We need a battery quadcopter with a stabilised camera underneath, for a rental firm that hires aircraft out for search, inspection and mapping. Every week a different crew flies them, drops them hard and packs them in a hurry. Plan on 120 a year. With the camera on, it should fly for 55 minutes and weigh 4.3 kg. Some clients bring their own instruments, up to 2.4 kg, and hang them where the camera was. It has to survive a 3 g landing with that load, even if one corner touches down first. It works outdoors, IP54, from -15 to 50 °C.

The camera needs daylight zoom, thermal, and range to a target at 1,500 m. It must pan endlessly, look straight down, hold the horizon at 45° of bank and turn at 120°/s. Nothing on it may come closer than 30 mm to the ground. Mapping needs centimetre positioning. The landing pads are 1.5 m across. The transport cases are 560 mm long inside, so it has to come apart by hand, with no tools, into pieces that fit. If an arm gets broken, the crew should be able to swap it in the field, and not be able to put the wrong one on.

The firm already owns the batteries and chargers, so the pack is fixed: six cells, 22.2 V, 22 Ah, 216 x 86 x 77 mm, 2.0 kg, with a 100 A blade connector in one end that also carries its switch contacts. We're a small machine shop that also assembles. We can't lay up carbon, so anything in it has to be bought as a stock item.

## Design

**What the brief adds up to**

The pack alone takes 2.0 kg of the 4.3 kg. My parts estimate comes to about 5.0 kg with the camera, so I size everything for that. A 2.4 kg instrument replaces the 0.55 kg camera: 5.0 - 0.55 + 2.4 = 6.85 kg at take-off. Three cases set the structure:

- Full thrust on one arm: 35 N, at 306 mm from the arm's root, gives 10.7 N m.
- Landing: 6.85 kg x 3 g is 202 N, up to all of it at one skid's tip if that corner touches first.
- Fast flight: a two-blade rotor bends its motor twice a turn. I estimate up to 2.3 N m, still to be tested.

**Main choices**

Ideal hover power is T^1.5 / √(2ρA).

| Question | Option | At the brief's limits | Result |
|---|---|---|---|
| Rotors | four of 20 inch | 5.0 kg on 0.81 m²: 244 W | chosen |
| | four of 15 inch | 277 W, even if 0.5 kg lighter | costs flying time |
| | four of 22 inch | 559 mm in a 560 mm case | no room for padding |
| Arms | plug-in | arm, motor and controller swap as one | chosen |
| | folding | leads flex at each fold; a broken arm is a bench job | out |
| Arm roots | metal core | stiff path from arm to arm | chosen |
| | load-bearing nylon shell | nylon has about 1/40 of aluminium's stiffness | rotors would tilt |
| Camera drives | direct | no backlash | chosen |
| | geared | more torque than a balanced ball needs, and play in the picture | out |

Motors stand 554 mm apart, which leaves 46 mm between blade tips.

**A core built round the battery**

Two 1 mm plates of 7075 stand 82 mm apart. That holds 3 mm of rail, the 77 mm pack and a 2 mm gap for foam strips 3 mm thick. Four milled brackets tie the plates together and hold the arm sockets. The shell is no part of that path; it fairs, seals and carries the mast, hatch and door.

Each bracket must fit between the tray's screen, 45 mm from the centre line, and the shell, at 59.8 mm. I fill that with a seat 14 mm thick. Bored at 46.5°, it grips the socket over 14 / sin 46.5° = 19.3 mm. The socket is bonded in, and an upright 3 mm pin passes through both. If the bond fails, the pin carries 10.7 N m / 24 mm = 446 N at each socket wall. That is 446 / (3 x 0.97) = 153 MPa of bearing pressure, where 7075 yields at about 500.

**Arms that go on one way**

The arm is a 21 x 19 mm carbon tube with a spigot in a 22 mm socket bore. A captive M30 x 1.5 collar draws it home in six turns. A key enters its slot before the thread can catch. The key is up on clockwise arms and down on the others, but alone it would still let a wrong arm in with its motor upside down. So a second key stands 90° round from the first on clockwise arms and 120° on the others. A wrong arm stops 12 mm short of home, with the collar's thread still 3 mm from the socket. The power plug mates in the same push.

The motor pod has a 1.2 mm wall, too thin for the propeller's bending. Two ribs, 1.5 mm thick and 6.7 mm deep, run from the arm's neck to the lens bosses to take it. Alone they would see 2.3 N m / 22.4 mm³ = 103 MPa, where 6061's fatigue strength is about 97, so the pod floor's share must be worked out before release, and the ribs deepened if it is too small.

**Torque on each axis**

The camera's figures assume reaching 120°/s in 0.1 s, or 21 rad/s², with estimated inertias.

| Axis | Needs | Has, lasting / peak |
|---|---|---|
| Rotor, hover at 6.85 kg | 0.9 N m x 1.71 / 3.6 kgf = 0.43 N m | 0.5 / 0.9 N m |
| Yaw | 0.0011 kg m² x 21 = 0.023 N m | 0.03 / 0.05 N m |
| Roll | 0.00065 x 21 = 0.014 N m | 0.03 / 0.05 N m |
| Pitch | 0.00042 x 21 = 0.009 N m | 0.03 / 0.05 N m |

Each rotor turns on two 6 x 13 x 5 bearings, and each camera drive on two of 8 x 12 x 3.5. A fourth, motorless set carries the ball's far side. Peak thrust of 4 x 3.6 = 14.4 kgf is 2.1 times the 6.85 kg at take-off, or 2.0 times with the parachute below.

**Hanging a camera or an instrument**

Eight silicone balls carry a floating plate, and four pins hold it if they tear. The payload goes in by a three-lug bayonet with a 60° twist. One lug is wider, so it enters one way only. Three 10 N plungers on 15° ridges hold it against its stop: 3 x 10 x 0.27 x 18.2 mm = 0.15 N m, three times yaw's peak. A sprung tooth locks it. Contacts meet inside the mount, so the crew handles no plug.

**Pieces and how we make them**

| Pieces | Material | Process, and what it asks |
|---|---|---|
| Shell, hatch, belly, door, tray, cage, camera covers | PA12 | nylon powder printing; no tools at 120 a year, mostly thin walls |
| Core plates | 7075-T6 | laser-cut, flat |
| Arm brackets, pods, yaw arm, yoke, hubs, ball's rear | 6061-T6 | milled; inside corners to suit a cutter |
| Leg frame | 7075-T6 | milled |
| Arm sockets, root sleeves, two kinds of each | 7075-T6 | turned, then milled; thin walls under load |
| Collars, motor bases and bells, drive parts | 6061-T6 | turned; bearing seats bored |
| Motor shafts, spindles | stainless 303 | turned in one chucking |
| Floating plate; sensor shelf | 6061-T6; 5052-H32 | laser-cut; the shelf has one bend |
| Pod lenses | polycarbonate | moulded, 480 a year; drafted, walls near 1 mm |

We buy carbon tubes and propellers, motor kits, bearings, sensors, flight controller, radio and satellite receivers.

**Leads**

Battery leads run to a power board under the lower plate, with one outlet per arm. Leads leave each socket beside its pin and drop through grommets. The camera's leads pass a slip ring, hollow spindles and covered channels, so yaw never winds them up.

**Assembly and service**

Build the core and test its wiring. Lower the shell over it, bond and pin the sockets, then close the belly. The camera's ball goes in with its face off; plug in and seal the cables, check the sensors' aim, and bond the face last. Arms follow, then propellers. In service, arms, legs, camera and pack come off by hand. The propellers have screws and stay on their arms.

**Check against the brief**

- 4.3 kg: missed, about 5.0 kg, and 5.4 kg with a parachute. Aluminium and nylon do work that moulded carbon would do lighter.
- 55 minutes: missed. Hover takes about 21 A x 22.2 V = 466 W; 80% of 488 Wh gives 50 minutes. The pack is fixed and bigger rotors don't fit the case: can the firm live with 5.4 kg and 45 minutes, once the parachute below is in?
- 2.4 kg payload: to be tested. Thrust suffices, but with the parachute hover takes 0.43 x 1.06 = 0.46 of the motors' 0.5 N m, which they must be shown to hold at 50 °C, and the dampers then carry over four times the camera's weight.
- 3 g landing: not shown. On one corner the skid tube sees up to 202 N x 157 mm / 58 mm³ = 547 MPa and is the weak spot. That is too near a stock carbon tube's strength: it needs a thicker wall, such as 10 x 6 mm at 371 MPa, and then a drop test.
- 1.5 m pad: met, 1,292 mm over the blade tips.
- 560 mm case, apart by hand: met; the longest piece is an arm, 508 mm with its blades crossways and 518 mm with them in line.
- Field swap: met. No wrong arm: met, since the two keys' spacing shuts it out either way up.
- The firm's pack: met, with 1 mm a side.
- Endless pan, straight down, 45° of bank: met, with 100° down and ±55° of roll. The legs cross the picture when it looks abeam.
- 120°/s: to be tested. The torques cover the estimated inertias, but cable drag and imbalance come on top.
- Daylight zoom and thermal: met by the bought modules. 1,500 m range: missed slightly, since that is the module's bare rating and its windows take some light. It needs a module rated further, if one fits the ball.
- 30 mm ground clearance: to be tested. It is 35 mm at full roll, before the dampers sag and the skids' foam gives in a hard landing. The foam gives 2.75 mm before the metal tees touch, which leaves 32 mm; if sagging dampers and flexing legs together take more than 2 mm, the legs must grow.
- IP54, -15 to 50 °C and centimetre positioning: to be tested. The last also needs correction data: has the firm a base station or a network service?
- 120 a year: not shown. Only the lens needs a mould, but 66 milled or turned pieces in each aircraft make 7,920 a year, and their machine hours must be added up against ours.

Two more trade-offs: losing one motor loses the aircraft, and the arm socket's wall is only 1 mm behind its connector. The first can kill someone below: it needs a parachute, tied to the metal core and sized for full take-off mass, that fires by itself and stops the motors; for flights too low for it to open, our flight manual bars people from under the aircraft. At about 0.4 kg it cuts the flight to 50 / (5.4 / 5.0)^1.5 = 45 minutes and raises the landing and hover loads above by 6%. The second bends at only 10.7 N m / 421 mm³ = 25 MPa in flight, but a hard drop onto an arm is still to be tried, and the wall thickened if it dents.

The model that follows lacks the parachute (its place clear of the antennas is still to be found), the further-rated rangefinder and the thicker skid tube; all three hold up its release.

design.py (build123d, millimetres) builds the pieces and their assembly, and ends with product, the parts list, where each made piece names the folder of its shop programs. Its other words: bodies: what moves as one, the first standing still; joins: how the copies of a body hold; joints: a tree, each at 0 in the pose drawn; stops: copies that meet at the end of a range; springs: their two ends; cables: drawn only; order: each copy with the way it comes from, and how far; show: about six seconds of the product at work; limbs: a latch, tab or flap that bends as part of its piece; yearly: how many are made in a year; spec: the ratings, loads, sizes and flows of such a product; drives: what moves each axis; tools: tool points with their payload; balances: it walks, flies, swims or balances. Part 1 of 4:

FILE: design.py
"""Industrial quadcopter with a three-axis ball gimbal. The nose points to -x, the port side to -y."""

from functools import cache
from math import atan2, cos, degrees, hypot, radians, sin, sqrt, tan

from build123d import *


# ---------------------------------------------------------------- layout
MOTOR_XY = 277  # each motor axis from the centre, along and across
ARM_Z = 326
ARM_ANGLE = 46.5  # of each arm to the centre line
SKID_Y, SKID_Z, LEG_SPLAY = 166.5, 10.5, 20
YAW_X = -5
BALL_X, BALL_Z = -14.5, 94
PRESS = 0.01  # interference of a bearing in its seat, N7

# ---------------------------------------------------------------- fuselage
WALL = 1.2
HALF_WIDTH = 61
NOSE_X, NOSE_HALF, NOSE_SHOULDER_X, NOSE_Z = -147, 35, -96, 288
TAIL_X, TAIL_HALF, TAIL_SHOULDER_X, TAIL_Z = 126, 46, 99, 279
SILL_Z, KEEL_Z, BEVEL = 270, 262, 29.5
# Roof stations: x, half width and height of the crease, height of the shoulder at the side wall
ROOF = [(-152, 46, 360.5, 334), (-126, 44, 372.5, 349), (-97, 39, 386, 363.5), (-57, 34, 397, 383), (-18, 33, 403, 390),
        (18, 33, 403.5, 388), (57, 34, 398.5, 380), (99, 39, 385.5, 367), (131, 46, 371.5, 354)]
CROWN = 2.6
HATCH_EDGE = [(-84, 48), (-59, 53.5), (-25, 56), (15, 56), (45, 54), (72, 50.5)]
HATCH_FRONT, HATCH_REAR, HATCH_END_HALF = -97.5, 84, 38
HATCH_SEAT = {-80: 387.2, 72: 389.5}  # x of each pair of screws, and the height of their heads' seats
HATCH_BOSS, HATCH_GLAND = 2.8, (5.2, 0.75)  # under each head, with an O-ring in its foot
HATCH_SCREWS = [(x, y) for x in HATCH_SEAT for y in (-39.5, 39.5)]
LEDGE, GASKET, SQUEEZE = 5, 1.4, 0.6  # foam tape of 2 in a gap of 1.4, at hatch, belly and door
ANTENNA_X, ANTENNA_Z, ANTENNA_RINGS = -5, 420, (2.5, 4.5, 6.5)
MAST_X, MAST_Z = 112.5, 390
MAST_RIB_Y, MAST_RIB_Z = 6.2, 370
# Arm fairing: radius, distance from the motor axis
FAIRING = [(13.8, 259.3), (15.3, 268), (17, 280), (18.6, 300), (19.6, 332)]
FAIRING_BLEND = 5
BELLY_HALF, BELLY_Z, CHIN_HALF, CHEEK_Z, CHEEK_SEAM_Z = 44, 221, 23, 232, 243
BELLY_FRONT, BELLY_RAKE, BELLY_REAR, BELLY_REAR_RAKE = -101, 25, 79, 32
NOSE_CAMERA_Z = 237.5
LAMP_X, LAMP_Z, LAMP_PITCH = -126, 281.5, 11
BELLY_LIP, BELLY_RIM = 0.8, 3.5  # the lip under the gasket and the rim behind it
BELLY_VENT = (54, 251, 3, 5)  # x, z, width and height
DOOR_HALF, DOOR_Z, DOOR_FRAME, DOOR_SILL_Z, DOOR_SCREW_Z = 44, (286.5, 366), 3.5, 283, 370.5
DOOR_PAD_HALF, DOOR_PAD_Z, DOOR_RIB, DOOR_TAB = 10, (316, 336), 1.5, 3.5
RADIO_AT, RADIO, RADIO_LAND = (4, 0, 226), (54, 28, 13), 2
PAYLOAD_SOCKET_X, PAYLOAD_THREAD, PAYLOAD_SPAN = 39, (10, 0.75), (-16, 9)  # panel socket M10 x 0.75, and its plug under the floor
SWITCH_Z, SWITCH = 238, (12, 14)  # the power button in the belly's back, well under the propellers

# ---------------------------------------------------------------- core
PLATE = 1
CORE_HALF_HEIGHT = 41
LOWER_Z, UPPER_Z = ARM_Z - CORE_HALF_HEIGHT, ARM_Z + CORE_HALF_HEIGHT  # the plates' inner faces
PLATE_HALF = 59
BRACKET_Y, BRACKET_THICK, STRUT_X, STRUT, STRUT_TAP = 55, 7, 9.5, 5.5, 9
BRACKET_RING = (45, 31)
SEAT_IN, SEAT_OUT = 9.5, 4.5  # the faces of the socket's seat from the struts' middle; it fills the room between the tray's screen and the shell's wall
BOSS_CORNERS = (6, 15)  # of the seat's inboard boss, at the end where the arm's leads leave it and at the other
BRACKET_X = MOTOR_XY - (MOTOR_XY - BRACKET_Y) / tan(radians(ARM_ANGLE))
QUADRANTS = [(-1, -1), (1, -1), (1, 1), (-1, 1)]
INNER_STRUTS, OUTER_STRUTS = ([(sx * (BRACKET_X + dx), sy * BRACKET_Y) for sx, sy in QUADRANTS] for dx in (-STRUT_X, STRUT_X))
STRUT_HOLES = INNER_STRUTS + OUTER_STRUTS
LOOM_X, LOOM_Y, LOOM_HOLE = 31, 49.5, (15, 11, 3)  # where the looms pass the lower plate
BATTERY = (216, 86, 77)
TRAY, TRAY_RAIL, TRAY_END = 3, 34, 115.5  # height of the rails, their inner edge, and the foot of their ramps
TRAY_WALL, TRAY_GUIDE, TRAY_SCREEN = 10, (86, 30), (22, 60, 47)  # height of the walls; start and height of the end guides; ends and height of the screens before the arms' leads
CATCH_WEB, CATCH_ROOT, CATCH_HALF, CATCH_THICK, CATCH_HOOK = 58.5, 70, 11, 2.6, 2.3  # the tongue that hooks behind the pack
BATTERY_PLUG, BATTERY_PLUG_EARS, PLUG_FLOAT = (12, 28, 14), (4, 6, 17), 0.5
TRAY_HOLES = [(sx * 96, sy * 49) for sx, sy in QUADRANTS]
BATTERY_PLUG_Z = 306
LEG_SCREWS = [(x, z) for x in (-15, 15) for z in (276, 294)]
FRAME_X, FRAME_Z, FRAME_RIB, FRAME_BEAM, FRAME_CORNER = 63.5, (273.5, LOWER_Z - PLATE), 2, 6, 13.5
FRAME_BAR, FRAME_STEP_X, FRAME_STEP_R = 5.5, 47, 2  # the square bar across each end, where the sides step up to it, and the step's root
FRAME_SETBACK = 3  # of the corners, for the punch's way to the sockets' pins
FRAME_SEAT_Z = FRAME_Z[1] - FRAME_BAR
LEG_PAD_THICK, LEG_PAD_HALF, LEG_PAD_Z, LEG_PAD_GAP = 4, 18.5, (288, 297.5), 9
CAGE_X, CAGE_HALF, CAGE_Z, CAGE_FLOOR = 1, (48.5, 44.5), 186, 4.5
POSTS = [(CAGE_X + sx * 42.5, sy * 38.5) for sx, sy in QUADRANTS]
POST_LENGTH, POST_CUP = 60, (7.1, 2)  # each post stands in a cup of the belly, with an O-ring round it
POST_Z = LOWER_Z - PLATE - POST_LENGTH
POWER_BOARD, POWER_X, POWER_SPACER = (104, 64, 1.6), 16, 20
POWER_HOLES = [(55 if sx > 0 else -31, sy * 27) for sx, sy in QUADRANTS]
POWER_Z = LOWER_Z - PLATE - POWER_SPACER  # top of the power board

# ---------------------------------------------------------------- arm: distances run inward from the motor axis
TUBE_D, TUBE_BORE, TUBE_SPAN = 21, 19, (45, 233)
ROOT_AT, COLLAR_AT, SOCKET_AT = 202, 229.5, 236
SOCKET_D, SOCKET_BORE, COLLAR_THREAD = 25, 22, (30, 1.5)  # M30 x 1.5
MITRE_AT = (MOTOR_XY - BRACKET_Y + SEAT_IN) / sin(radians(ARM_ANGLE)) - SOCKET_AT
LOCK_AT = (MOTOR_XY - BRACKET_Y) / sin(radians(ARM_ANGLE)) - SOCKET_AT
SOCKET_LENGTH, SOCKET_LEAD_IN = 86, 0.4  # the mitre's tip is cut square, so that the leads pass it
LOCK_PIN, LEADS_ASIDE = (3, 32), 5  # the upright pin through bracket and socket, ISO 8750, and the leads' way beside it
SOCKET_SHOULDER, SOCKET_TAIL_BORE = 2, 23  # the receptacle's shoulder, and the bore behind it
KEY_D, KEY_AT, KEY_SLOT = 2, 11, (2.1, 13.2)  # the key is in its slot before the collar's thread can catch
SECOND_KEY, SECOND_KEY_IN = (90, 120), 8.6  # degrees from the first key, on clockwise arms and on the others, to shut out a wrong arm; and the pin's inner end, clear of the plug
PIN = 4  # length of the short 2 mm pins that clock tube, pod and receptacle
TUBE_PIN_AT, TUBE_NOTCH, POD_PIN_AT, RECEPTACLE_PIN_AT = 231.3, 3, 59.6, 36.5
# The arm's plug and its receptacle, from the socket's mouth; each sits on a shoulder and has a keyway
PLUG_TAIL, PLUG_SEAT, SOCKET_SEAT, PLUG_NOSE = 9, (13, 27.5), (28.5, 38.5), (14, 8)
# Turned pieces are lists of (radius, z): the outside, and the bore
SOCKET_OUT = [(14, 0), (15, 1), (15, 9), (14, 10), (SOCKET_D / 2 - 0.03, 10), (SOCKET_D / 2 - 0.03, SOCKET_LENGTH - 1), (SOCKET_D / 2 - SOCKET_LEAD_IN, SOCKET_LENGTH)]
SOCKET_IN = [(11.5, 0), (SOCKET_BORE / 2, 1), (SOCKET_BORE / 2, SOCKET_SEAT[1]), (10.5, SOCKET_SEAT[1]), (10.5, SOCKET_SEAT[1] + SOCKET_SHOULDER),
             (SOCKET_TAIL_BORE / 2, SOCKET_SEAT[1] + SOCKET_SHOULDER), (SOCKET_TAIL_BORE / 2, SOCKET_LENGTH)]
SPIGOT_R, ROOT_FLANGE, SEAL_AT = SOCKET_BORE / 2 - 0.03, (31, 34), 54
ROOT_OUT = [(11.4, 0), (11.7, 0.3), (11.7, ROOT_FLANGE[0]), (13.75, ROOT_FLANGE[0]), (13.75, ROOT_FLANGE[1]), (SPIGOT_R, ROOT_FLANGE[1]),
            (SPIGOT_R, SEAL_AT), (10.2, SEAL_AT), (10.2, SEAL_AT + 1.5), (SPIGOT_R, SEAL_AT + 1.5), (SPIGOT_R, 61), (10.4, 62)]
ROOT_IN = [(10.8, 0), (10.55, 0.3), (10.55, ROOT_FLANGE[0]), (9.25, ROOT_FLANGE[0]), (9.25, ROOT_FLANGE[1] + PLUG_TAIL), (8.5, ROOT_FLANGE[1] + PLUG_TAIL),
           (8.5, ROOT_FLANGE[1] + PLUG_SEAT[0]), (9.25, ROOT_FLANGE[1] + PLUG_SEAT[0]), (9.25, 62)]
COLLAR_R, COLLAR_LENGTH, COLLAR_LIP = 16.5, 29.5, 3.5
COLLAR_THREAD_END, COLLAR_SKIRT_R, COLLAR_GROOVE = 15.5, 15.3, (12.5, 1, 2.5)  # six turns, and an O-ring that drags on the sleeve
COLLAR_OUT = [(13.5, 0), (COLLAR_R, 3.2), (COLLAR_R, COLLAR_LENGTH)]
COLLAR_IN = [(11.85, 0), (11.85, COLLAR_LIP), (COLLAR_THREAD[0] / 2, COLLAR_LIP), (COLLAR_THREAD[0] / 2, COLLAR_THREAD_END),
             (COLLAR_SKIRT_R, COLLAR_THREAD_END + 0.3), (COLLAR_SKIRT_R, COLLAR_LENGTH)]
FLUTES, FLUTE_D, FLUTE_DEPTH = 40, 6, 0.25

# ---------------------------------------------------------------- pod and motor: heights from the arm's axis
POD_R, POD_BORE_R, POD_Z, POD_FLOOR = 33, 31.8, (-2.5, 14), (6.2, 7.5)
POD_PAD_R, POD_PAD_Z, POD_PILOT = 16.5, 5, 16
SLEEVE_R, SLEEVE_END, SLEEVE_BLEND, SLEEVE_RELIEF = 11.6, 82, 2.1, 10
LUG, LUG_SCREWS, LUG_SCREW_Z, SLIT, SLIT_LENGTH = (10, 8, -17.7), (-79.4, -74.6), -14.7, 2, 24
VENTS, VENT, POD_VENT_Z, BELL_VENT_Z = 8, (17, 4), 10, 26.3
LENS_SCREW_Y, LENS_BOSS_D, LENS_BOSS_Z, LENS_Z, LENS_SEAT, LENS_DRAIN = 24, 5.5, -1.5, -9.5, -4, 2  # screws and drain
POD_WIRE_D, POD_WIRE_Y, POD_WIRE_Z, PHASE_HOLE = 5.5, 3.5, 2, (23, 9)
POD_NECK, POD_NECK_Z = (16, 10.2, 11.5), 3.9  # width, height and depth of the pocket behind the tube's end
# A rib from each side of the neck to a lens boss carries the propeller's bending: thickness, its two ends from the arm's axis, lower edge and corner radius
POD_RIB, POD_RIB_Y, POD_RIB_Z, POD_RIB_R = 1.5, (10, 25), -0.5, 2.1
PHASE_LEAD, PHASE_PCD = 3, 4.2  # each lead is gripped in a hole of its own in the grommet
ESC_X = (-21, 13)  # the speed controller
MOTOR_PCD = 25  # 4 x M3 on 25, the usual motor base
MOTOR_BEARING, MOTOR_BEARING_Z = (6, 13, 5), (11.5, 19.5)  # 686
STATOR_Z = (15.7, 22.7)
BASE_OUT = [(7.7, 6), (7.98, 6.3), (7.98, POD_FLOOR[1]), (16, POD_FLOOR[1]), (16, 11.5), (10, 11.5), (10, STATOR_Z[0]),
            (8.48, STATOR_Z[0]), (8.48, 24.1), (8.1, 24.5)]
BASE_SCALLOP = (18.3, 16)  # radius and diameter of the four cuts between the screws
BASE_SEAT = (MOTOR_BEARING[1] - PRESS) / 2
BASE_IN = [(6.8, 6), (BASE_SEAT, 6.3), (BASE_SEAT, 16.5), (5.75, 16.5), (5.75, 19.5), (BASE_SEAT, 19.5), (BASE_SEAT, 24.2), (6.8, 24.5)]
PROP_Z, PROP_HUB, PROP_SCREW, PROP_PILOT = 31, 4, 6, 4  # 4 mm pilot and 2 x M3 at 12, the usual propeller face
BELL_ROOF, BELL_HUB, BELL_NOSE = 29, (9.5, 26), (4, 24.5)
BELL_SEAM, BELL_SEAM_DEPTH = (22.7, 23.1), 0.15  # the line between the magnets' band and the vented crown
BELL_OUT = [(POD_R, 14.6), (POD_R, 28.2), (31.6, 30), (10, 30), (10, PROP_Z)]
BELL_IN = [(32.3, 14.6), (32, 14.9), (32, 23.4), (31.2, 23.4), (31.2, BELL_NOSE[1])]
SHAFT_HEAD = (3.7, 30)
SHAFT_OUT = [(2.7, 11.7), (3, 12), (3, 24.7), (3.015, 25.2), (3.015, SHAFT_HEAD[1]), SHAFT_HEAD, (SHAFT_HEAD[0], PROP_Z - 0.1),
             (PROP_PILOT / 2 - 0.03, PROP_Z - 0.1), (PROP_PILOT / 2 - 0.03, 34.4), (1.6, 34.8)]
SHAFT_TAP = 9
SHAFT_WASHER, SHAFT_WASHER_THICK = (8, 3.2), 1  # hardened; it covers the lower inner ring and stays flat under its screw
HUB_PLATE, HUB_PLATE_TAPER, HUB_PLATE_SEAT = (27, 17, 5), 30, 2
# Blade stations: radius, leading edge (ahead, height), trailing edge (behind, height), thickness
BLADE = [(11, 10.5, 2, 10.5, 2, 3.8), (22, 12.5, 3.4, 11.5, 1.4, 3.6), (40, 18.5, 7, 13.5, 0.8, 3.3), (67, 27, 11.2, 16, 0.6, 3),
         (95, 30.5, 12.4, 17.5, 0.6, 2.7), (124, 26, 10.8, 18.5, 0.7, 2.5), (152, 19, 7.8, 18.5, 0.8, 2.3),
         (184, 12.8, 5, 17, 0.9, 2), (223, 7.8, 2.9, 13.8, 1, 1.7), (254, 5.5, 1.6, 10, 1, 1.4)]
BLADE_EDGE = 0.4
LIGHT_BOARD, LIGHT_BOARD_BORE = (56, 1), 20

# ---------------------------------------------------------------- legs: z runs up the leg
LEG_D, LEG_BORE, LEG_MOUTH = 17, 15, 266
SKID_D, SKID_BORE, SKID_LENGTH, FOAM_D = 10, 8, 336, 21
TEE_D, TEE_SPAN, TEE_BARREL, TEE_SEAT = 19.6, (4.5, 31.5), (15.5, 22), 7.5
TEE_LUG, TEE_SCREW, TEE_SLIT_Z = (15.6, 7.5, 24), (12.4, 27.8), 12
LEG_THREAD, LEG_SOCKET_BORE, LEG_NECK, LEG_FLANGE = (24, 1), (16, 16), 13, (18, 3, 298)  # M24 x 1
LEG_ROOF = 38  # slope of the socket's top
LEG_POCKET, LEG_POCKET_Z = (19, 10.5, 7.5), 284.8  # in the socket's back
LEG_KEY, LEG_KEY_AT, LEG_KEY_SLOT, LEG_COLLAR_GROOVE = (3, 22), 6, (3.1, 8.1), (9.3, -5, -3.5)
LEG_THREAD_END = 6  # the pin is in its slot before the collar's thread can catch
LEG_PLUG_OUT = [(7.1, -22), (7.45, -21.5), (7.45, -2), (11.1, -2), (11.1, 0), (7.97, 0), (7.97, 14.2), (7.4, 15)]
LEG_PLUG_IN = [(6, -22), (6, 15)]
LEG_RINGS = [-3.2 + 1.9 * k for k in range(6)]
LEG_COLLAR_OUT = [(10.8, -7), (13.4, -4.6), *(p for z in LEG_RINGS for p in ((13.4, z), (13.1, z), (13.1, z + 0.8), (13.4, z + 0.8))), (13.4, 9)]
LEG_COLLAR_IN = [(8.65, -7), (8.65, -2), (LEG_THREAD[0] / 2, -2), (LEG_THREAD[0] / 2, LEG_THREAD_END), (12.2, LEG_THREAD_END + 0.2), (12.2, 9)]
LEG_SLEEVE_OUT = [(11.2, -18.7), (11.2, -17.4), (10.3, -16.5), (10.3, -7.5), (10, -7.2)]
LEG_SLEEVE_IN = [(8.55, -18.7), (8.55, -7.2)]

# ---------------------------------------------------------------- mast: z from the pedestal
MAST_D, MAST_BORE, MAST_SPAN, PUCK_Z, PUCK_SCREW = 8, 6, (1, 56), 66, 12
FOOT_OUT = [(4.6, -9), (4.95, -8.6), (4.95, 0), (6.75, 0), (6.75, 9), (5, 11.5)]
FOOT_IN = [(MAST_BORE / 2, -9), (MAST_BORE / 2, MAST_SPAN[0]), (4.05, MAST_SPAN[0]), (4.05, 11.5)]
HEAD_OUT = [(5.7, 40.5), (6, 40.8), (6, 51), (6.6, 54.5), (8, 57.3), (10, 59), (15.3, 59), (15.8, 59.5), (15.8, PUCK_Z)]
HEAD_IN = [(4.1, 40.5), (4.1, MAST_SPAN[1]), (MAST_BORE / 2, MAST_SPAN[1]), (MAST_BORE / 2, PUCK_Z)]  # the bore passes the puck's JST SH plug

# ---------------------------------------------------------------- payload mount
DAMPERS = [(CAGE_X + sx * x, sy * y) for x, y in ((40, 18.5), (19, 37.5)) for sx, sy in QUADRANTS]
DAMPER_NECK, DAMPER_SEAT = 6.5, 2
DROP_PIN_SPAN, DROP_KNOB_SPAN = (-14.5, 18), (4.5, 8.5)  # a pin through each of the four outer dampers holds the plate if they tear
DROP_PIN_NECK = 2.4  # the slit knob snaps into it
FLOAT_Z, FLOAT_THICK = 200.5, 2.5
MOUNT_Z = FLOAT_Z + FLOAT_THICK
MOUNT_SCREWS, MOUNT_HEIGHT = [(24 * cos(radians(a)), 24 * sin(radians(a))) for a in (55, 125, 235, 305)], 11.5
PLUG_R, PLUG_LUG_R, PLUG_LUG, PLUG_RIM, TWIST = 15, 19.5, 2.6, 5, 60  # three-lug bayonet
PLUG_LUGS = {0: 13, 120: 8, 240: 8}  # angle and width; the wide lug passes one notch only, and ends the twist against the cap
LUG_PASS, LUG_PLAY = 1.5, 0.3  # beside a lug in its notch, and round it in the cap
LUG_RIDGE = [(-3.7, 2), (-1.5, PLUG_LUG), (-1, PLUG_LUG), (1.2, 2)]  # across the top of each lug
PLUNGER, PLUNGER_BALL, PLUNGER_AT = (4, 6), 3, (18.2, 0.4, 3.78)
PLUNGERS = [Rot(0, 0, angle) * Pos(*PLUNGER_AT[:2], PLUG_LUG + LUG_PLAY) for angle in PLUG_LUGS]
PLUG_GRIP, GRIP_FLUTES, GRIP_FLUTE_DEPTH = (17, -26, -18), 12, 0.8  # the ring by which the plug is twisted
BUTTON_TRAVEL, BUTTON_FRONT, BUTTON_SPRING = 3, -33, (-30, -20)
TOOTH_HALF, TOOTH_THICK, TOOTH_Z, TOOTH_RAMP, TOOTH_PLAY = 2.9, 2.5, 0.7, 2.2, 0.25
SLIP_RING, SLIP_RING_ROTOR = (12.4, 19.5), (5, 3.5)
DRIVE_TUBE, DRIVE_TUBE_SEAT = (5.5, 5.05), 1.5  # turns the slip ring's rotor with the yaw arm

# ---------------------------------------------------------------- gimbal: one drive for each axis, z from its back face
DRIVE_LENGTH, DRIVE_BORE = 20, 30.1
GIMBAL_BEARING, GIMBAL_BEARING_Z = (8, 12, 3.5), (2.8, 12)  # MR128
CARRIER_PCD, CUP_PCD, WIRE_HOLE = 25, 18, (10.5, 3.5)
CARRIER_OUT = [(14.7, 0), (15, 0.3), (15, 3.5), (8, 3.5), (8, 7.5), (6.98, 7.5), (6.98, 15.5)]
CARRIER_SEAT = (GIMBAL_BEARING[1] - PRESS) / 2
CARRIER_IN = [(6.3, 0), (CARRIER_SEAT, 0.3), (CARRIER_SEAT, 6.3), (5.5, 6.3), (5.5, 12), (CARRIER_SEAT, 12), (CARRIER_SEAT, 15.5)]
CUP_OUT = [(14.6, 6.5), (14.6, 19.7), (14.3, DRIVE_LENGTH)]
CUP_IN = [(13.8, 6.5), (13.8, 16.5), (4, 16.5), (4, 19.7), (4.3, DRIVE_LENGTH)]
PILOT_D, PILOT_HEIGHT = 10, 1.2
JOURNAL_R = (GIMBAL_BEARING[0] - 0.02) / 2  # slides into both inner rings by hand, and leaves the gap for their retaining compound
SPINDLE_OUT = [(3.7, 0.6), (JOURNAL_R, 0.9), (JOURNAL_R, 1.9), (3.8, 1.9), (3.8, 2.8), (JOURNAL_R, 2.8), (JOURNAL_R, 16), (4.015, 16.5), (4.015, DRIVE_LENGTH),
               (PILOT_D / 2 - 0.03, DRIVE_LENGTH), (PILOT_D / 2 - 0.03, DRIVE_LENGTH + 0.9), (4.7, DRIVE_LENGTH + PILOT_HEIGHT)]
SPINDLE_IN = [(3, 0.6), (3, DRIVE_LENGTH + PILOT_HEIGHT)]
ENCODER_BOARD, COIL_Z = (29.4, 16.4, 0.8), 6.2
# Gimbal links, from the ball's centre
YAW_AT = YAW_X - BALL_X
YAW_R, YAW_SPAN, YAW_SEAT = 16, (55, 77.5), 60.5
ROLL_R, ROLL_SPAN, ROLL_SEAT = 18, (60.5, 81.5), 79
ARM_HALF, LOOM_WAY = 9, 7
YAW_ARM_BACK = [(26, 55), (46, 40.5), (66.5, 20)]
YAW_ARM_FRONT = [(60.5, 16.5), (37.5, 39.7), (10, 52)]
PLUG_Z = BALL_Z + YAW_SEAT + DRIVE_LENGTH
PLUG_OUT = [(14.7, PLUG_Z - MOUNT_Z), (PLUG_R - 0.05, PLUG_Z - MOUNT_Z + 0.3), (PLUG_R - 0.05, PLUG_GRIP[1]), PLUG_GRIP[:2], PLUG_GRIP[::2], (PLUG_R - 0.05, PLUG_GRIP[2]),
            (PLUG_R - 0.05, PLUG_RIM - 0.5), (14.5, PLUG_RIM)]
PLUG_FLOOR = PLUG_Z - MOUNT_Z + 3
SLIP_RING_Z, SLIP_RING_SEAT = PLUG_FLOOR - 1.2, SLIP_RING[0] / 2 + 0.05
PLUG_IN = [(PILOT_D / 2, PLUG_Z - MOUNT_Z), (PILOT_D / 2, SLIP_RING_Z), (SLIP_RING_SEAT, SLIP_RING_Z), (SLIP_RING_SEAT, PLUG_FLOOR), (13.5, PLUG_FLOOR), (13.5, PLUG_RIM)]
YOKE_R, YOKE_HALF, YOKE_GROOVE_R, YOKE_COVER = (53, 57.3), 8.5, 55.7, (0.8, 21.5)  # the loom's groove, and thickness and start of its cover
YOKE_PAD, YOKE_END = (ROLL_SEAT - DRIVE_LENGTH, 14), (20.3, 27, 54)
HUB_Y, HUB_R, HUB_HEIGHT, HUB_SEAT = 49, (19.5, 16.6), 11.5, 6
HUB_TAIL, HUB_SCREWS = (YOKE_END[2] - HUB_Y, 9.5), [(23.6, -5.3), (23.6, 5.3)]
HUB_WAYS = [(12, 10), (17, 8.3), (21, HUB_TAIL[0])]  # the loom's channel: where each step ends, and its floor
HUB_POCKET, HUB_LOBE = 18, (10.5, 8.5)  # the hollow behind the carrier, and width and reach of its lobes between the screws
HUB_COUNTERBORE = 4.5  # for an M2 cap screw, DIN 974
BALL_R, BALL_WALL, FACE_X, COVER_Y, COVER_TOP, COVER_PCD = 51.5, 1.5, -39, 39.1, 48.3, 57
CUP_Y = HUB_Y + HUB_SEAT - DRIVE_LENGTH
STOP_LUG, STOP_LUG_HALF, STOP_LUG_HEIGHT, STOP_ARC = (16, 18.4), 1.5, 2.2, 217  # stops the ball at 103 degrees each way
COVER_BORE, COVER_SEAT, COVER_CORD, COVER_GROOVE = 47, 1, 2, 1.35
FLANGE, BALL_FILLET, SHELF_PAD = 3, 4.1, 10  # inside the rear half
COOLING_GROOVES, COOLING_PITCH, COOLING_R, COOLING_DEPTH, COOLING_SHIFT = 13, 5, 3, 0.6, 0.8  # the shift runs them out before the seam
JAW_ANGLE, JAW_AT = 35, 43.1  # the sloping facet under the windows
ZOOM_Y, THERMAL_Y, WINDOW_Z, RANGE_Z, RANGE_X, LASER_Y = 16, -20, 3.5, -32.5, -24, 12
SHELF_Z, SHELF_X, SHELF_HALF, SHELF_DROP, SHELF_THICK = -12, (-17, 23.5), 27, -30, 2
SHELF_SCREWS, SHELF_TAP = [(y, -25) for y in (-21, 21)], 6
ZOOM_SCREWS, THERMAL_SCREWS, RANGE_SCREWS = [(-12, 20), (12, 20)], [(-5.8, -13.5), (-11.2, -24)], [(-10, -3), (6, -3)]
ZOOM_PINS, THERMAL_PINS, RANGE_PINS = [(-13, 12), (15, 12)], [(-11.2, -13.5), (-5.8, -24)], [(-12, 3), (8, 3)]  # two dowels aim each sensor within 2 mrad
# The gimbal's cables: diameter, lane on the arm, lane in the yoke, place in the spindles' bores, and the plug on the controller
LOOM = {"plus": (1.1, -2.05, -2.7, (-1.5, -0.6), (10, -11.4)), "minus": (1.1, -0.9, -1.55, (-1.3, 0.65), (10, -12.6)), "yaw": (1.6, 0.5, -0.15, (0, -0.95), (14.2, -12)),
        "data": (1.2, 1.95, 1.3, (0.1, 0.75), (16.5, -21)), "roll": (1.6, None, 2.7, (1.5, 0), (18.4, -12))}
PITCH_CABLE, PITCH_PLUG = 1.6, (11, -21)
LOOM_PLUG, LOOM_PLUG_SEAT, LOOM_PLUGS = (3.6, 7.5), 2, [(10, -12), *(LOOM[name][4] for name in ("yaw", "data", "roll")), PITCH_PLUG]  # slim enough to pass the spindles
BUNG = (6.4, 4.2)  # seals the cables in the ball's end of each pitch spindle

BOTTOM = (Align.CENTER, Align.CENTER, Align.MIN)
TOP = (Align.CENTER, Align.CENTER, Align.MAX)


# ================================================================ helpers
def outline(points, plane=Plane.XY, radius=0):
    """A closed polygon on a plane, its corners rounded if asked."""
    with BuildSketch(plane) as sketch:
        with BuildLine():
            Polyline(*points, close=True)
        make_face()
        if radius:
            fillet(sketch.vertices(), radius)
    return sketch.sketch


def half_section(outside, inside=None):
    """The half section of a turned piece, to be revolved about z."""
    inside = inside or [(0, outside[0][1]), (0, outside[-1][1])]
    return outline([*outside, *inside[::-1]], Plane.XZ)


def turned(outside, inside=None):
    with BuildPart() as piece:
        revolve(half_section(outside, inside), Axis.Z)
    return piece.part


def ring(outer, inner, z0, z1):
    """A tube or disc by its diameters."""
    return turned([(outer / 2, z0), (outer / 2, z1)], [(inner / 2, z0), (inner / 2, z1)])


def block(x0, x1, y0, y1, z0, z1):
    return Solid.make_box(x1 - x0, y1 - y0, z1 - z0, Plane((x0, y0, z0)))


def rod(d, start, way, length):
    return Solid.make_cylinder(d / 2, length, Plane(start, z_dir=way))


def facing(point, way):
    """The place at a point whose z runs that way."""
    return Location(Plane(point, z_dir=way))


def circle_of(diameter, count=4, start=45):
    return [(diameter / 2 * cos(radians(start + 360 * k / count)), diameter / 2 * sin(radians(start + 360 * k / count))) for k in range(count)]


def mirrored(half):
    """An outline from its half on the +y side."""
    return [*half, *((x, -y) for x, y in half[::-1])]


UP, DOWN = (0, 0, 1), (0, 0, -1)
ARMS = [Pos(sx * MOTOR_XY, sy * MOTOR_XY, ARM_Z) * Rot(0, 0, degrees(atan2(sy * sin(radians(ARM_ANGLE)), sx * cos(radians(ARM_ANGLE)))))
        for sx, sy in QUADRANTS]
INWARD = Rot(0, -90, 0)  # z down the arm, toward the fuselage
KEYED = [arm * INWARD * Rot(0, 0, 0 if sx * sy > 0 else 180) for arm, (sx, sy) in zip(ARMS, QUADRANTS)]  # key up on clockwise arms, down on the others
SECOND_KEYED = [keyed * Rot(0, 0, SECOND_KEY[k % 2]) for k, keyed in enumerate(KEYED)]  # x out through the second key
SIDES = [Rot(0, 0, 0), Rot(0, 0, 180)]
LEGS = [side * Pos(0, -SKID_Y, SKID_Z) * Rot(-LEG_SPLAY, 0, 0) for side in SIDES]
MOUTHS = [leg * Pos(0, 0, LEG_MOUTH) for leg in LEGS]
BALL = Pos(BALL_X, 0, BALL_Z)
MOUNT = Pos(YAW_X, 0, MOUNT_Z)
MAST = Pos(MAST_X, 0, MAST_Z)
FLANKS = [BALL * Rot(90, 0, 0), BALL * Rot(-90, 0, 0)]  # z out through the port and the starboard hub
DRIVES = [BALL * Pos(YAW_AT, 0, YAW_SEAT), BALL * Pos(ROLL_SEAT, 0, 0) * Rot(0, -90, 0),
          *(flank * Pos(0, 0, HUB_Y + HUB_SEAT) * Rot(180, 0, 0) for flank in FLANKS)]  # yaw, roll, pitch, idler
NOSE_CAMERA = Pos(BELLY_FRONT + (KEEL_Z - NOSE_CAMERA_Z) * tan(radians(BELLY_RAKE)), 0, NOSE_CAMERA_Z) * Rot(0, -90 - BELLY_RAKE, 0)
POWER_BUTTON = Pos(BELLY_REAR - (KEEL_Z - SWITCH_Z) * tan(radians(BELLY_REAR_RAKE)), 0, SWITCH_Z) * Rot(0, 90 + BELLY_REAR_RAKE, 0)
PAYLOAD_SOCKET = Pos(PAYLOAD_SOCKET_X, 0, BELLY_Z)
LAMPS = Pos(LAMP_X, 0, LAMP_Z) * Rot(0, -90, 0)


# ================================================================ fuselage skin
def plan(inset=0):
    """The fuselage seen from above."""
    with BuildSketch() as sketch:
        add(outline(mirrored([(NOSE_X, NOSE_HALF), (NOSE_SHOULDER_X, HALF_WIDTH), (TAIL_SHOULDER_X, HALF_WIDTH), (TAIL_X, TAIL_HALF)])))
        if inset:
            offset(amount=-inset, kind=Kind.INTERSECTION)
        fillet(sketch.vertices(), max(4 - inset, 1))
    return sketch.sketch


def upright(sketch, z0=200, z1=430):
    with BuildPart() as prism:
        extrude(Pos(0, 0, z0) * sketch, z1 - z0, dir=UP)
    return prism.part


@cache
def under_roof(depth=0):
    """All that lies under the roof, or under a skin of that depth."""
    with BuildPart() as roof:
        for x, crease_y, crease_z, shoulder_z in ROOF:
            fall = (crease_z - shoulder_z) / (HALF_WIDTH - crease_y)
            y, z = crease_y - 0.4 * depth, crease_z - 1.1 * depth
            edge = shoulder_z - 3 * fall - depth * hypot(1.1, fall)
            with BuildSketch(Plane.YZ.offset(x)):
                with BuildLine():
                    ThreePointArc((-y, z), (0, z + CROWN), (y, z))
                    Polyline((y, z), (HALF_WIDTH + 3, edge), (HALF_WIDTH + 3, 250), (-HALF_WIDTH - 3, 250), (-HALF_WIDTH - 3, edge), (-y, z))
                make_face()
        loft()
    return roof.part


@cache
def over_keel(lift=0):
    """All that lies above the bevelled underside, or above a skin of that depth."""
    slope, rise = tan(radians(BEVEL)), lift / cos(radians(BEVEL))
    side = [(NOSE_X - 10, 440), (NOSE_X - 10, NOSE_Z + 10 * slope + rise), (NOSE_X + (NOSE_Z + rise - KEEL_Z - lift) / slope, KEEL_Z + lift),
            (TAIL_X - (TAIL_Z + rise - KEEL_Z - lift) / slope, KEEL_Z + lift), (TAIL_X + 10, TAIL_Z + 10 * slope + rise), (TAIL_X + 10, 440)]
    half = [(HALF_WIDTH - (SILL_Z + rise - 250) / slope, 250), (HALF_WIDTH + 60, SILL_Z + 60 * slope + rise), (HALF_WIDTH + 60, 450)]
    with BuildPart() as keel:
        extrude(outline(side, Plane.XZ), 130, both=True)
        extrude(outline([*half, *((-y, z) for y, z in half[::-1])], Plane.YZ), 200, both=True, mode=Mode.INTERSECT)
    return keel.part


def fairing(inset=0):
    """The cone round an arm's root, or the room in it."""
    line = [(r - inset, u) for r, u in FAIRING[bool(inset):]]
    with BuildPart() as cone:
        with BuildSketch(Plane.XZ):
            with BuildLine():
                Spline(*line)
                Polyline(line[-1], (0, line[-1][1]), (0, line[0][1]), line[0])
            make_face()
        revolve(axis=Axis.Z)
    return cone.part


def hatch_plan(inset=0):
    """The hatch seen from above."""
    front_x, rear_x, end = HATCH_FRONT + inset, HATCH_REAR - inset, HATCH_END_HALF - 0.3 * inset
    with BuildSketch() as sketch:
        with BuildLine():
            edge = Spline(*((x * (1 - 0.003 * inset), y - inset) for x, y in HATCH_EDGE))
            front = Spline((front_x, end), edge @ 0, tangents=[(0.3, 1), edge % 0])
            rear = Spline(edge @ 1, (rear_x, end), tangents=[edge % 1, (0, -1)])
            mirror([edge, front, rear], Plane.XZ)
            for x in (front_x, rear_x):
                Line((x, -end), (x, end))
        make_face()
    return sketch.sketch


def make_shell():
    seat = WALL + GASKET
    with BuildPart() as shell:
        add(upright(plan()))
        for arm in ARMS:
            add(arm * INWARD * Rot(0, 0, 180) * fairing())
        walls = [e for e in shell.edges() if e.geom_type == GeomType.BSPLINE and abs(e.center().Z - ARM_Z) < 25
                 and e.bounding_box().size.Z > 0.01 and abs(e.center().Y) < HALF_WIDTH + 0.1]
        fillet(walls, FAIRING_BLEND)
        add(block(NOSE_X - 5, TAIL_X + 5, -70, 70, ARM_Z + 26, 440) - under_roof(), mode=Mode.SUBTRACT)
        add(over_keel(), mode=Mode.INTERSECT)
        # The room inside, less a ledge for the hatch, ribs under the mast, and the door's frame and sill
        kept = [upright(hatch_plan(-1.8), 370) - under_roof(seat + WALL),
                *(block(HATCH_REAR - 2, TAIL_X, *sorted((side * MAST_RIB_Y, side * (MAST_RIB_Y + WALL))), MAST_RIB_Z, 400) for side in (-1, 1)),
                *(block(MAST_X - WALL / 2, MAST_X + WALL / 2, *sorted((side * MAST_RIB_Y, side * HALF_WIDTH)), MAST_RIB_Z, 400) for side in (-1, 1)),
                block(TAIL_X - DOOR_FRAME, TAIL_X, -TAIL_HALF - 5, TAIL_HALF + 5, DOOR_SILL_Z, DOOR_Z[1] + WALL),
                block(TAIL_X - 10, TAIL_X, -HALF_WIDTH, HALF_WIDTH, DOOR_SILL_Z, DOOR_SILL_Z + WALL)]
        add((upright(plan(WALL)) & under_roof(WALL)) - kept, mode=Mode.SUBTRACT)
        add(upright(hatch_plan(-0.3), 370) - under_roof(seat), mode=Mode.SUBTRACT)
        add(upright(hatch_plan(LEDGE), 370), mode=Mode.SUBTRACT)
        for arm in ARMS:
            add(arm * INWARD * fairing(WALL), mode=Mode.SUBTRACT)
            add(arm * INWARD * rod(SOCKET_D + 0.3, (0, 0, 250), UP, 30), mode=Mode.SUBTRACT)
        # Bosses for the hatch's inserts
        for x, y in HATCH_SCREWS:
            top = HATCH_SEAT[x] - HATCH_BOSS
            add(rod(12, (x, 1.05 * y, top - 9), UP, 20) & under_roof(seat + 0.3))
            add(rod(7, (x, y, top), DOWN, 8))
            add(rod(7.6, (x, y, top), UP, 20), mode=Mode.SUBTRACT)
            add(rod(3, (x, y, top), DOWN, 6), mode=Mode.SUBTRACT)
        # Pedestal of the mast
        add(rod(15, (MAST_X, 0, MAST_Z), DOWN, 13))
        add(rod(10, (MAST_X, 0, MAST_Z), DOWN, 20), mode=Mode.SUBTRACT)
        # Battery opening in the tail, and the boss of the door's screw
        add(rod(8, (TAIL_X - 0.5, 0, DOOR_SCREW_Z), (-1, 0, 0), 6))
        add(rod(4, (TAIL_X, 0, DOOR_SCREW_Z), (-1, 0, 0), 5.3), mode=Mode.SUBTRACT)
        add(block(TAIL_X - 10, TAIL_X + 5, -DOOR_HALF, DOOR_HALF, *DOOR_Z), mode=Mode.SUBTRACT)
        for x, z in LEG_SCREWS:
            add(rod(2.9, (x, -70, z), (0, 1, 0), 140), mode=Mode.SUBTRACT)
    return shell.part


def make_hatch():
    with BuildPart() as hatch:
        add(upright(hatch_plan(), 370) & under_roof())
        add(under_roof(WALL), mode=Mode.SUBTRACT)
        with Locations((ANTENNA_X, 0, 0)):
            add(turned([(19, 404.3), (19, 405.6), (17.2, 407.2), (16.4, 409.5), (15.6, ANTENNA_Z)]))
            add(turned([(14.6, 400), (14, ANTENNA_Z - 2.5)]), mode=Mode.SUBTRACT)
            Cylinder(3.25, 430, align=BOTTOM, mode=Mode.SUBTRACT)
        for x, y in HATCH_SCREWS:
            add(rod(7, (x, y, HATCH_SEAT[x] - HATCH_BOSS), UP, 20) & under_roof(0.4))
            add(rod(4.2, (x, y, HATCH_SEAT[x]), UP, 20), mode=Mode.SUBTRACT)
            add(rod(2.4, (x, y, HATCH_SEAT[x]), DOWN, 5), mode=Mode.SUBTRACT)
            add(rod(HATCH_GLAND[0], (x, y, HATCH_SEAT[x] - HATCH_BOSS), UP, HATCH_GLAND[1]), mode=Mode.SUBTRACT)
    return hatch.part


def make_hatch_gasket():
    with BuildPart() as gasket:
        add((upright(hatch_plan(0.6), 370) - upright(hatch_plan(3.6), 360)) & under_roof(WALL - SQUEEZE))
        add(under_roof(WALL + GASKET), mode=Mode.SUBTRACT)
    return gasket.part


def tub(inset=0):
    """The tapered housing under the fuselage, or the room in it."""
    top, floor = KEEL_Z + 0.6 + 3 * inset, BELLY_Z + inset
    front = lambda z: BELLY_FRONT + (KEEL_Z - z) * tan(radians(BELLY_RAKE)) + inset / cos(radians(BELLY_RAKE))
    rear = lambda z: BELLY_REAR - (KEEL_Z - z) * tan(radians(BELLY_REAR_RAKE)) - inset / cos(radians(BELLY_REAR_RAKE))
    with BuildPart() as body:
        extrude(outline([(front(top), top), (front(floor), floor), (rear(floor), floor), (rear(top), top)], Plane.XZ), BELLY_HALF - inset, both=True)
        chamfer([e for e in body.edges() if e.center().X < -80 and floor + 5 < e.center().Z < top - 5], 4.5 - 0.6 * inset)
        cheek = [(-120, CHEEK_Z + inset), (-72 + 0.3 * inset, CHEEK_Z + inset), (-40 + 0.3 * inset, BELLY_Z - 11 + inset), (-120, BELLY_Z - 11)]
        for side in (-1, 1):
            extrude(outline(cheek, Plane.XZ.offset(side * (CHIN_HALF - inset))), 30, dir=(0, -side, 0), mode=Mode.SUBTRACT)
    return body.part

def make_belly():
    """Floor of the fuselage and the housing under it."""
    rim = WALL + GASKET
    with BuildPart() as belly:
        add((upright(plan(WALL + 0.3)) & over_keel()) - over_keel(BELLY_LIP))
        add((upright(plan(rim)) & over_keel(BELLY_LIP / 2)) - over_keel(BELLY_RIM))
        add(tub())
        for side in (-1, 1):  # side pads, flush with the cage
            extrude(outline([(-42, BELLY_Z), (CAGE_X + CAGE_HALF[0], BELLY_Z), (62, CHEEK_SEAM_Z), (-42, CHEEK_SEAM_Z)], Plane.XZ.offset(side * (BELLY_HALF - 0.5))),
                    CAGE_HALF[1] - BELLY_HALF + 0.5, dir=(0, -side, 0))
        add(upright(plan(rim + WALL)) & over_keel(WALL), mode=Mode.SUBTRACT)
        add(tub(WALL), mode=Mode.SUBTRACT)
        # Recess of the nose lights, with a wall that holds them
        add(block(NOSE_X, LAMP_X - 1, -36, 36, 270, LAMP_Z + 5) & over_keel(0.3) & upright(plan(rim + 0.3)))
        extrude(outline([(-33, LAMP_Z - 3), (33, LAMP_Z - 3), (30, LAMP_Z + 3), (-30, LAMP_Z + 3)], Plane.YZ.offset(LAMP_X - 3)), 20, dir=(-1, 0, 0), mode=Mode.SUBTRACT)
        for k in (-1, 0, 1):
            add(rod(5.1, (LAMP_X + 1, k * LAMP_PITCH, LAMP_Z), (-1, 0, 0), 8), mode=Mode.SUBTRACT)
        # Bezel and seat of the nose camera
        add(NOSE_CAMERA * turned([(9.5, -5), (9.5, 0), (8.6, 0.7)]))
        add(NOSE_CAMERA * rod(14.1, (0, 0, -6), UP, 8), mode=Mode.SUBTRACT)
        # A shallow square recess and a vent at the back of each flank
        for side in (-1, 1):
            for (x, z, w, h), deep in (((72, 257, 6, 6), 0.4), (BELLY_VENT, 2)):
                add(block(x - w / 2, x + w / 2, *sorted((side * (BELLY_HALF - deep), side * 50)), z - h / 2, z + h / 2), mode=Mode.SUBTRACT)
        # A well in the floor lets the radio's fins reach the outside air
        with Locations(RADIO_AT):
            Box(*RADIO[:2], RADIO_AT[2] - BELLY_Z - 0.5, align=TOP)
            Box(RADIO[0] - 2 * RADIO_LAND, RADIO[1] - 2 * RADIO_LAND, 10, align=TOP, mode=Mode.SUBTRACT)
        # Pads under the posts, and the holes of the payload's socket and of the power button
        for x, y in POSTS:
            add(rod(9.6, (x, y, BELLY_Z + 0.5), UP, POST_Z + POST_CUP[1] - BELLY_Z - 0.5))
            add(rod(POST_CUP[0], (x, y, POST_Z), UP, POST_CUP[1]), mode=Mode.SUBTRACT)
            add(rod(3.4, (x, y, BELLY_Z - 1), UP, 6), mode=Mode.SUBTRACT)
        add(PAYLOAD_SOCKET * ring(PAYLOAD_THREAD[0] + 0.3, 0, -1, 2), mode=Mode.SUBTRACT)
        add(POWER_BUTTON * ring(SWITCH[0] + 0.2, 0, -2, 1), mode=Mode.SUBTRACT)
    return belly.part


def make_belly_gasket():
    with BuildPart() as gasket:
        add((upright(plan(WALL - SQUEEZE)) - upright(plan(WALL + GASKET), 190, 440)) & over_keel(BELLY_LIP))
        add(over_keel(BELLY_RIM - 0.1), mode=Mode.SUBTRACT)
    return gasket.part


def door_lip(grown=0, x=(TAIL_X - DOOR_FRAME, TAIL_X)):
    """The part of the door that stands in the opening, or its outline grown all round."""
    gap = GASKET - grown
    return block(*x, gap - DOOR_HALF, DOOR_HALF - gap, DOOR_Z[0] + gap, DOOR_Z[1] - gap)


def make_door_gasket():
    return door_lip(GASKET + SQUEEZE, (TAIL_X - DOOR_FRAME, TAIL_X - 0.5)) - door_lip()


def make_battery_door():
    """Hooks behind the sill and is held by one captive thumb screw."""
    (low, high), half, hook, bottom = DOOR_PAD_Z, DOOR_PAD_HALF, TAIL_X - DOOR_FRAME - 0.3, DOOR_Z[0] + GASKET
    with BuildPart() as door:
        edge = [(DOOR_HALF + 0.5, DOOR_Z[0] - 2), (DOOR_HALF + 0.5, DOOR_Z[1] + 2), (12, DOOR_Z[1] + 2), (6, DOOR_SCREW_Z + 5)]
        extrude(outline([*edge, *((-y, z) for y, z in edge[::-1])], Plane.YZ.offset(TAIL_X), 2), WALL, dir=(1, 0, 0))
        tab = [(12, DOOR_Z[1] - 10), *edge[2:]]
        extrude(outline([*tab, *((-y, z) for y, z in tab[::-1])], Plane.YZ.offset(TAIL_X), 2), DOOR_TAB, dir=(1, 0, 0))
        add(door_lip() - door_lip(-WALL))
        add(block(hook - 1.6, TAIL_X, -30, 30, bottom, bottom + 2))
        add(block(hook - 1.6, hook, -30, 30, DOOR_Z[0] - 1.8, bottom))
        # A box backs the whole pad that keeps the battery from rattling; ribs take its load to the hook and to the screw's tab
        add(block(BATTERY[0] / 2 + 3, TAIL_X, -half, half, low, high) - block(BATTERY[0] / 2 + 3 + DOOR_RIB, TAIL_X, DOOR_RIB - half, half - DOOR_RIB, low, high - DOOR_RIB))
        for y, root, end in ((-half, low, bottom), (half - DOOR_RIB, low, bottom), (-DOOR_RIB / 2, high, DOOR_Z[1] - GASKET)):
            extrude(outline([(TAIL_X, root), (TAIL_X - 12, root), (TAIL_X - DOOR_FRAME, end), (TAIL_X, end)], Plane.XZ.offset(-y)), DOOR_RIB, dir=(0, 1, 0))
        add(rod(3.4, (TAIL_X, 0, DOOR_SCREW_Z), (1, 0, 0), DOOR_TAB), mode=Mode.SUBTRACT)
        add(rod(4.8, (TAIL_X, 0, DOOR_SCREW_Z), (1, 0, 0), 1.2), mode=Mode.SUBTRACT)
    return door.part


# ================================================================ core
def make_lower_plate():
    with BuildPart() as plate:
        with BuildSketch():
            add(outline(mirrored([(-101, 53), (-88, PLATE_HALF), (-21, PLATE_HALF), (-21, 55), (21, 55), (21, PLATE_HALF), (88, PLATE_HALF), (101, 53)]), radius=1.5))
            with Locations((-86, 0), (86, 0)):  # open toward the nose for the battery's leads, and toward the tail for its catch
                RectangleRounded(48, 80, 8, mode=Mode.SUBTRACT)
            RectangleRounded(102, 42, 8, mode=Mode.SUBTRACT)
            with Locations((0, 33), (0, -33)):
                RectangleRounded(46, 14, 4, mode=Mode.SUBTRACT)
            with Locations(*((sx * LOOM_X, sy * LOOM_Y) for sx, sy in QUADRANTS)):
                RectangleRounded(*LOOM_HOLE, mode=Mode.SUBTRACT)
            with Locations(*((sx * BRACKET_X, sy * PLATE_HALF) for sx, sy in QUADRANTS)):  # the punch's way to each socket's pin
                SlotOverall(14.6, 6.6, rotation=90, mode=Mode.SUBTRACT)
            with Locations(*STRUT_HOLES, *POSTS, *POWER_HOLES, *TRAY_HOLES):
                Circle(1.7, mode=Mode.SUBTRACT)
        extrude(amount=PLATE)
    return plate.part


def grommet(hole, sheet, wall):
    """A rounded rectangular grommet for a hole of that length, width and corner radius."""
    with BuildPart() as piece:
        for grown, z0, z1 in ((0.9, -1, 0), (0, 0, sheet), (0.9, sheet, sheet + 1), (-wall, -1, sheet + 1)):
            with BuildSketch(Plane.XY.offset(z0)):
                RectangleRounded(hole[0] + 2 * grown, hole[1] + 2 * grown, hole[2] + grown)
            extrude(amount=z1 - z0, mode=Mode.ADD if grown >= 0 else Mode.SUBTRACT)
    return piece.part


def make_phase_grommet():
    r, lip, sheet = PHASE_HOLE[1] / 2, PHASE_HOLE[1] / 2 + 0.9, POD_FLOOR[1] - POD_FLOOR[0]
    with BuildPart() as piece:
        add(turned([(lip, -1), (lip, 0), (r, 0), (r, sheet), (lip, sheet), (lip, sheet + 1)]))
        with PolarLocations(PHASE_PCD / 2, 3):
            Cylinder(PHASE_LEAD / 2, 10, mode=Mode.SUBTRACT)
    return piece.part


def make_upper_plate():
    with BuildPart() as plate:
        with BuildSketch():
            add(outline(mirrored([(-81, PLATE_HALF), (-50, PLATE_HALF), (-38, 44), (38, 44), (50, PLATE_HALF), (81, PLATE_HALF)]), radius=3))
            with Locations(*((sx * 62, sy * 33) for sx, sy in QUADRANTS)):
                RectangleRounded(28, 28, 5, mode=Mode.SUBTRACT)
            with Locations(*((sx * 21, sy * 30) for sx, sy in QUADRANTS)):
                RectangleRounded(36, 16, 5, mode=Mode.SUBTRACT)
            RectangleRounded(66, 28, 5, mode=Mode.SUBTRACT)
            with Locations((-62, 0), (62, 0)):
                RectangleRounded(16, 22, 5, mode=Mode.SUBTRACT)
            with Locations(*STRUT_HOLES):
                Circle(1.7, mode=Mode.SUBTRACT)
        extrude(amount=PLATE)
    return plate.part


def make_arm_bracket():
    """Stands between the plates and holds an arm socket at the arm's angle. Turned over, it serves the other hand.
    The bonded seat and the pin through the socket's top and bottom walls carry the arm; the shell only fairs it."""
    with BuildPart() as bracket:
        with BuildSketch(Plane.XZ) as side:
            SlotOverall(*BRACKET_RING)
            with Locations((-STRUT_X, 0), (STRUT_X, 0)):
                Rectangle(STRUT, 2 * CORE_HALF_HEIGHT)
            fillet([v for v in side.vertices() if abs(v.Y) < 20 and 6 < abs(v.X) < 13], 3.2)
        extrude(amount=BRACKET_THICK / 2, both=True)
        with BuildSketch(Plane.XZ):
            SlotOverall(*BRACKET_RING)
        extrude(amount=-SEAT_OUT)
        with BuildSketch(Plane.XZ) as boss:
            Rectangle(BRACKET_RING[1], BRACKET_RING[1])
            for end, radius in zip((0, -1), BOSS_CORNERS):
                fillet(boss.vertices().group_by(Axis.X)[end], radius)
        extrude(amount=SEAT_IN)
        way = Vector(cos(radians(ARM_ANGLE)), sin(radians(ARM_ANGLE)), 0)
        add(rod(SOCKET_D, way * -30, way, 60), mode=Mode.SUBTRACT)
        add(rod(LOCK_PIN[0], (0, 0, -20), UP, 40), mode=Mode.SUBTRACT)
        for x in (-STRUT_X, STRUT_X):
            for side in (-1, 1):
                add(rod(3, (x, 0, side * CORE_HALF_HEIGHT), (0, 0, -side), STRUT_TAP), mode=Mode.SUBTRACT)
    return bracket.part


def make_leg_frame():
    """Lies under the lower plate. Its middle beam keeps the legs from spreading, and its sides carry a landing to the four brackets."""
    out, (low, high) = HALF_WIDTH - WALL, FRAME_Z
    pad, side, end = out - LEG_PAD_THICK, out - FRAME_RIB, FRAME_X - FRAME_BAR
    window = mirrored([(FRAME_BEAM / 2, pad), (LEG_PAD_HALF + 1.5, pad), (LEG_PAD_HALF + 7, side), (end - FRAME_CORNER, side), (end, side - FRAME_CORNER)])
    quarter = [(LEG_PAD_HALF, out), (FRAME_X - FRAME_SETBACK, out - 0.4), (FRAME_X, side - FRAME_CORNER)]
    step = [(FRAME_STEP_X, low - 5), (FRAME_X + 5, low - 5), (FRAME_X + 5, FRAME_SEAT_Z), (FRAME_STEP_X, FRAME_SEAT_Z)]
    with BuildPart() as frame:
        with BuildSketch(Plane.XY.offset(low)) as ribs:
            add(outline(mirrored([*((-x, y) for x, y in quarter[::-1]), *quarter])))
            fillet([v for v in ribs.vertices() if abs(v.X) > end and abs(v.Y) > side], 3)
            with PolarLocations(0, 2):
                add(outline(window, radius=3.1), mode=Mode.SUBTRACT)
        extrude(amount=high - low)
        for way in (-1, 1):
            extrude(outline([(way * x, z) for x, z in step], Plane.XZ, FRAME_STEP_R), out, both=True, mode=Mode.SUBTRACT)
        # Pads behind the leg sockets, each with two ears
        for y in (-out, pad):
            add(block(-LEG_PAD_HALF, LEG_PAD_HALF, y, y + LEG_PAD_THICK, high, LEG_PAD_Z[1]))
        add(block(-LEG_PAD_GAP, LEG_PAD_GAP, -out, out, *LEG_PAD_Z), mode=Mode.SUBTRACT)
        for x, z in LEG_SCREWS:
            for y in (-out, pad):
                add(rod(2.5, (x, y, z), (0, 1, 0), LEG_PAD_THICK), mode=Mode.SUBTRACT)
        for x, y in INNER_STRUTS:
            add(rod(3.4, (x, y, low), UP, high - low), mode=Mode.SUBTRACT)
    return frame.part


def make_battery_tray():
    """A bay of 216 x 86 x 77 with 1 mm a side. Ramps lift the pack onto the rails, walls lead it to its plug, and a tongue springs up behind it."""
    end, half, hook = BATTERY[0] / 2, BATTERY[1] / 2 + 1, BATTERY[0] / 2 + 0.3
    (guide, high), (near, far, screen) = TRAY_GUIDE, TRAY_SCREEN
    pocket, pocket_z = BATTERY_PLUG[1] / 2 + PLUG_FLOAT, BATTERY_PLUG_Z - LOWER_Z - BATTERY_PLUG[2] / 2 - PLUG_FLOAT
    ear_front, ear_back, ear = BATTERY_PLUG_EARS
    with BuildPart() as tray:
        extrude(outline([(-end - 2, 0), (TRAY_END, 0), (TRAY_END, 0.8), (end, TRAY), (-end - 2, TRAY)], Plane.XZ.offset(-TRAY_RAIL)), half + 1 - TRAY_RAIL, dir=(0, 1, 0))
        add(block(-end + 4, CATCH_WEB - 3, POSTS[2][1] - 3.2, POSTS[2][1] + 3.2, 0, TRAY - 1), mode=Mode.SUBTRACT)  # hollow, over the posts' screws
        add(block(-guide, guide, half, half + 1, 0, TRAY_WALL))
        extrude(outline([(-end - 2, half - 0.7), (10 - end, half - 0.7), (-guide, half), (-guide, half + 1.5), (-end - 2, half + 1.5)]), high, dir=UP)
        extrude(outline([(guide, half), (end - 4, half), (end, half + 0.7), (end, half + 1.5), (guide, half + 1.5)]), high, dir=UP)
        for side in (-1, 1):
            add(block(*sorted((side * near, side * far)), half, half + 1, 0, screen) - block(*sorted((side * (near + 18), side * (far - 4))), half, half + 1, TRAY_WALL, screen - 13))
            with Locations((side * LOOM_X, LOOM_Y, 0)):  # room for the grommet's lip
                Box(LOOM_HOLE[0] + 2.4, LOOM_HOLE[1] + 2.4, 1.3, align=BOTTOM, mode=Mode.SUBTRACT)
        mirror(about=Plane.XZ)
        # Bulkhead; the plug drops into its pocket from above, and floats there on elastic sealant
        add(block(-end - 2, -end, -half, half, 0, high))
        add(block(-end - 8, -end, -ear - 2.5, ear + 2.5, pocket_z - 1.5, high))
        for z in (pocket_z, high):
            add(block(-end - 7, -end, -half, half, z - 1.5, z))
        add(block(-end - 9, -end, -pocket, pocket, pocket_z, high), mode=Mode.SUBTRACT)
        add(block(-end - ear_back, -end - ear_front + 0.3, -ear - PLUG_FLOAT, ear + PLUG_FLOAT, pocket_z, high), mode=Mode.SUBTRACT)
        # Catch: pressed down through the door's opening, it lets the pack out
        extrude(outline(mirrored([(CATCH_WEB, TRAY_RAIL), (end - 12, TRAY_RAIL), (CATCH_ROOT, CATCH_HALF + 1.5)])), CATCH_THICK, dir=UP)
        extrude(outline([(CATCH_ROOT, 0), (TRAY_END, 0), (TRAY_END, 1.2), (hook + 1, TRAY + CATCH_HOOK), (hook, TRAY + CATCH_HOOK), (hook, CATCH_THICK), (CATCH_ROOT, CATCH_THICK)], Plane.XZ),
                CATCH_HALF, both=True)
        for x, y in TRAY_HOLES:
            add(rod(7.6, (x, y, 0), UP, 10))
            add(rod(2.3, (x, y, 0), UP, 10), mode=Mode.SUBTRACT)
    return tray.part


# ================================================================ arms
def make_arm_socket(second):
    """Slotted for the first key, and for a second one at that angle from it."""
    with BuildPart() as socket:
        revolve(half_section(SOCKET_OUT, SOCKET_IN), Axis.Z)
        split(bisect_by=Plane((0, 0, MITRE_AT), z_dir=(0, -cos(radians(ARM_ANGLE)), sin(radians(ARM_ANGLE)))), keep=Keep.BOTTOM)
        with BuildSketch(Plane.YZ.offset(9)):
            SlotOverall(2 * KEY_SLOT[1], KEY_SLOT[0], rotation=90)
        slot = extrude(amount=8, mode=Mode.PRIVATE)
        for angle in (0, second):
            add(Rot(0, 0, angle) * slot, mode=Mode.SUBTRACT)
        add(rod(LOCK_PIN[0], (-20, 0, LOCK_AT), (1, 0, 0), 40), mode=Mode.SUBTRACT)
        add(rod(KEY_D, (0, 0, RECEPTACLE_PIN_AT), (1, 0, 0), 20), mode=Mode.SUBTRACT)
    return socket.part
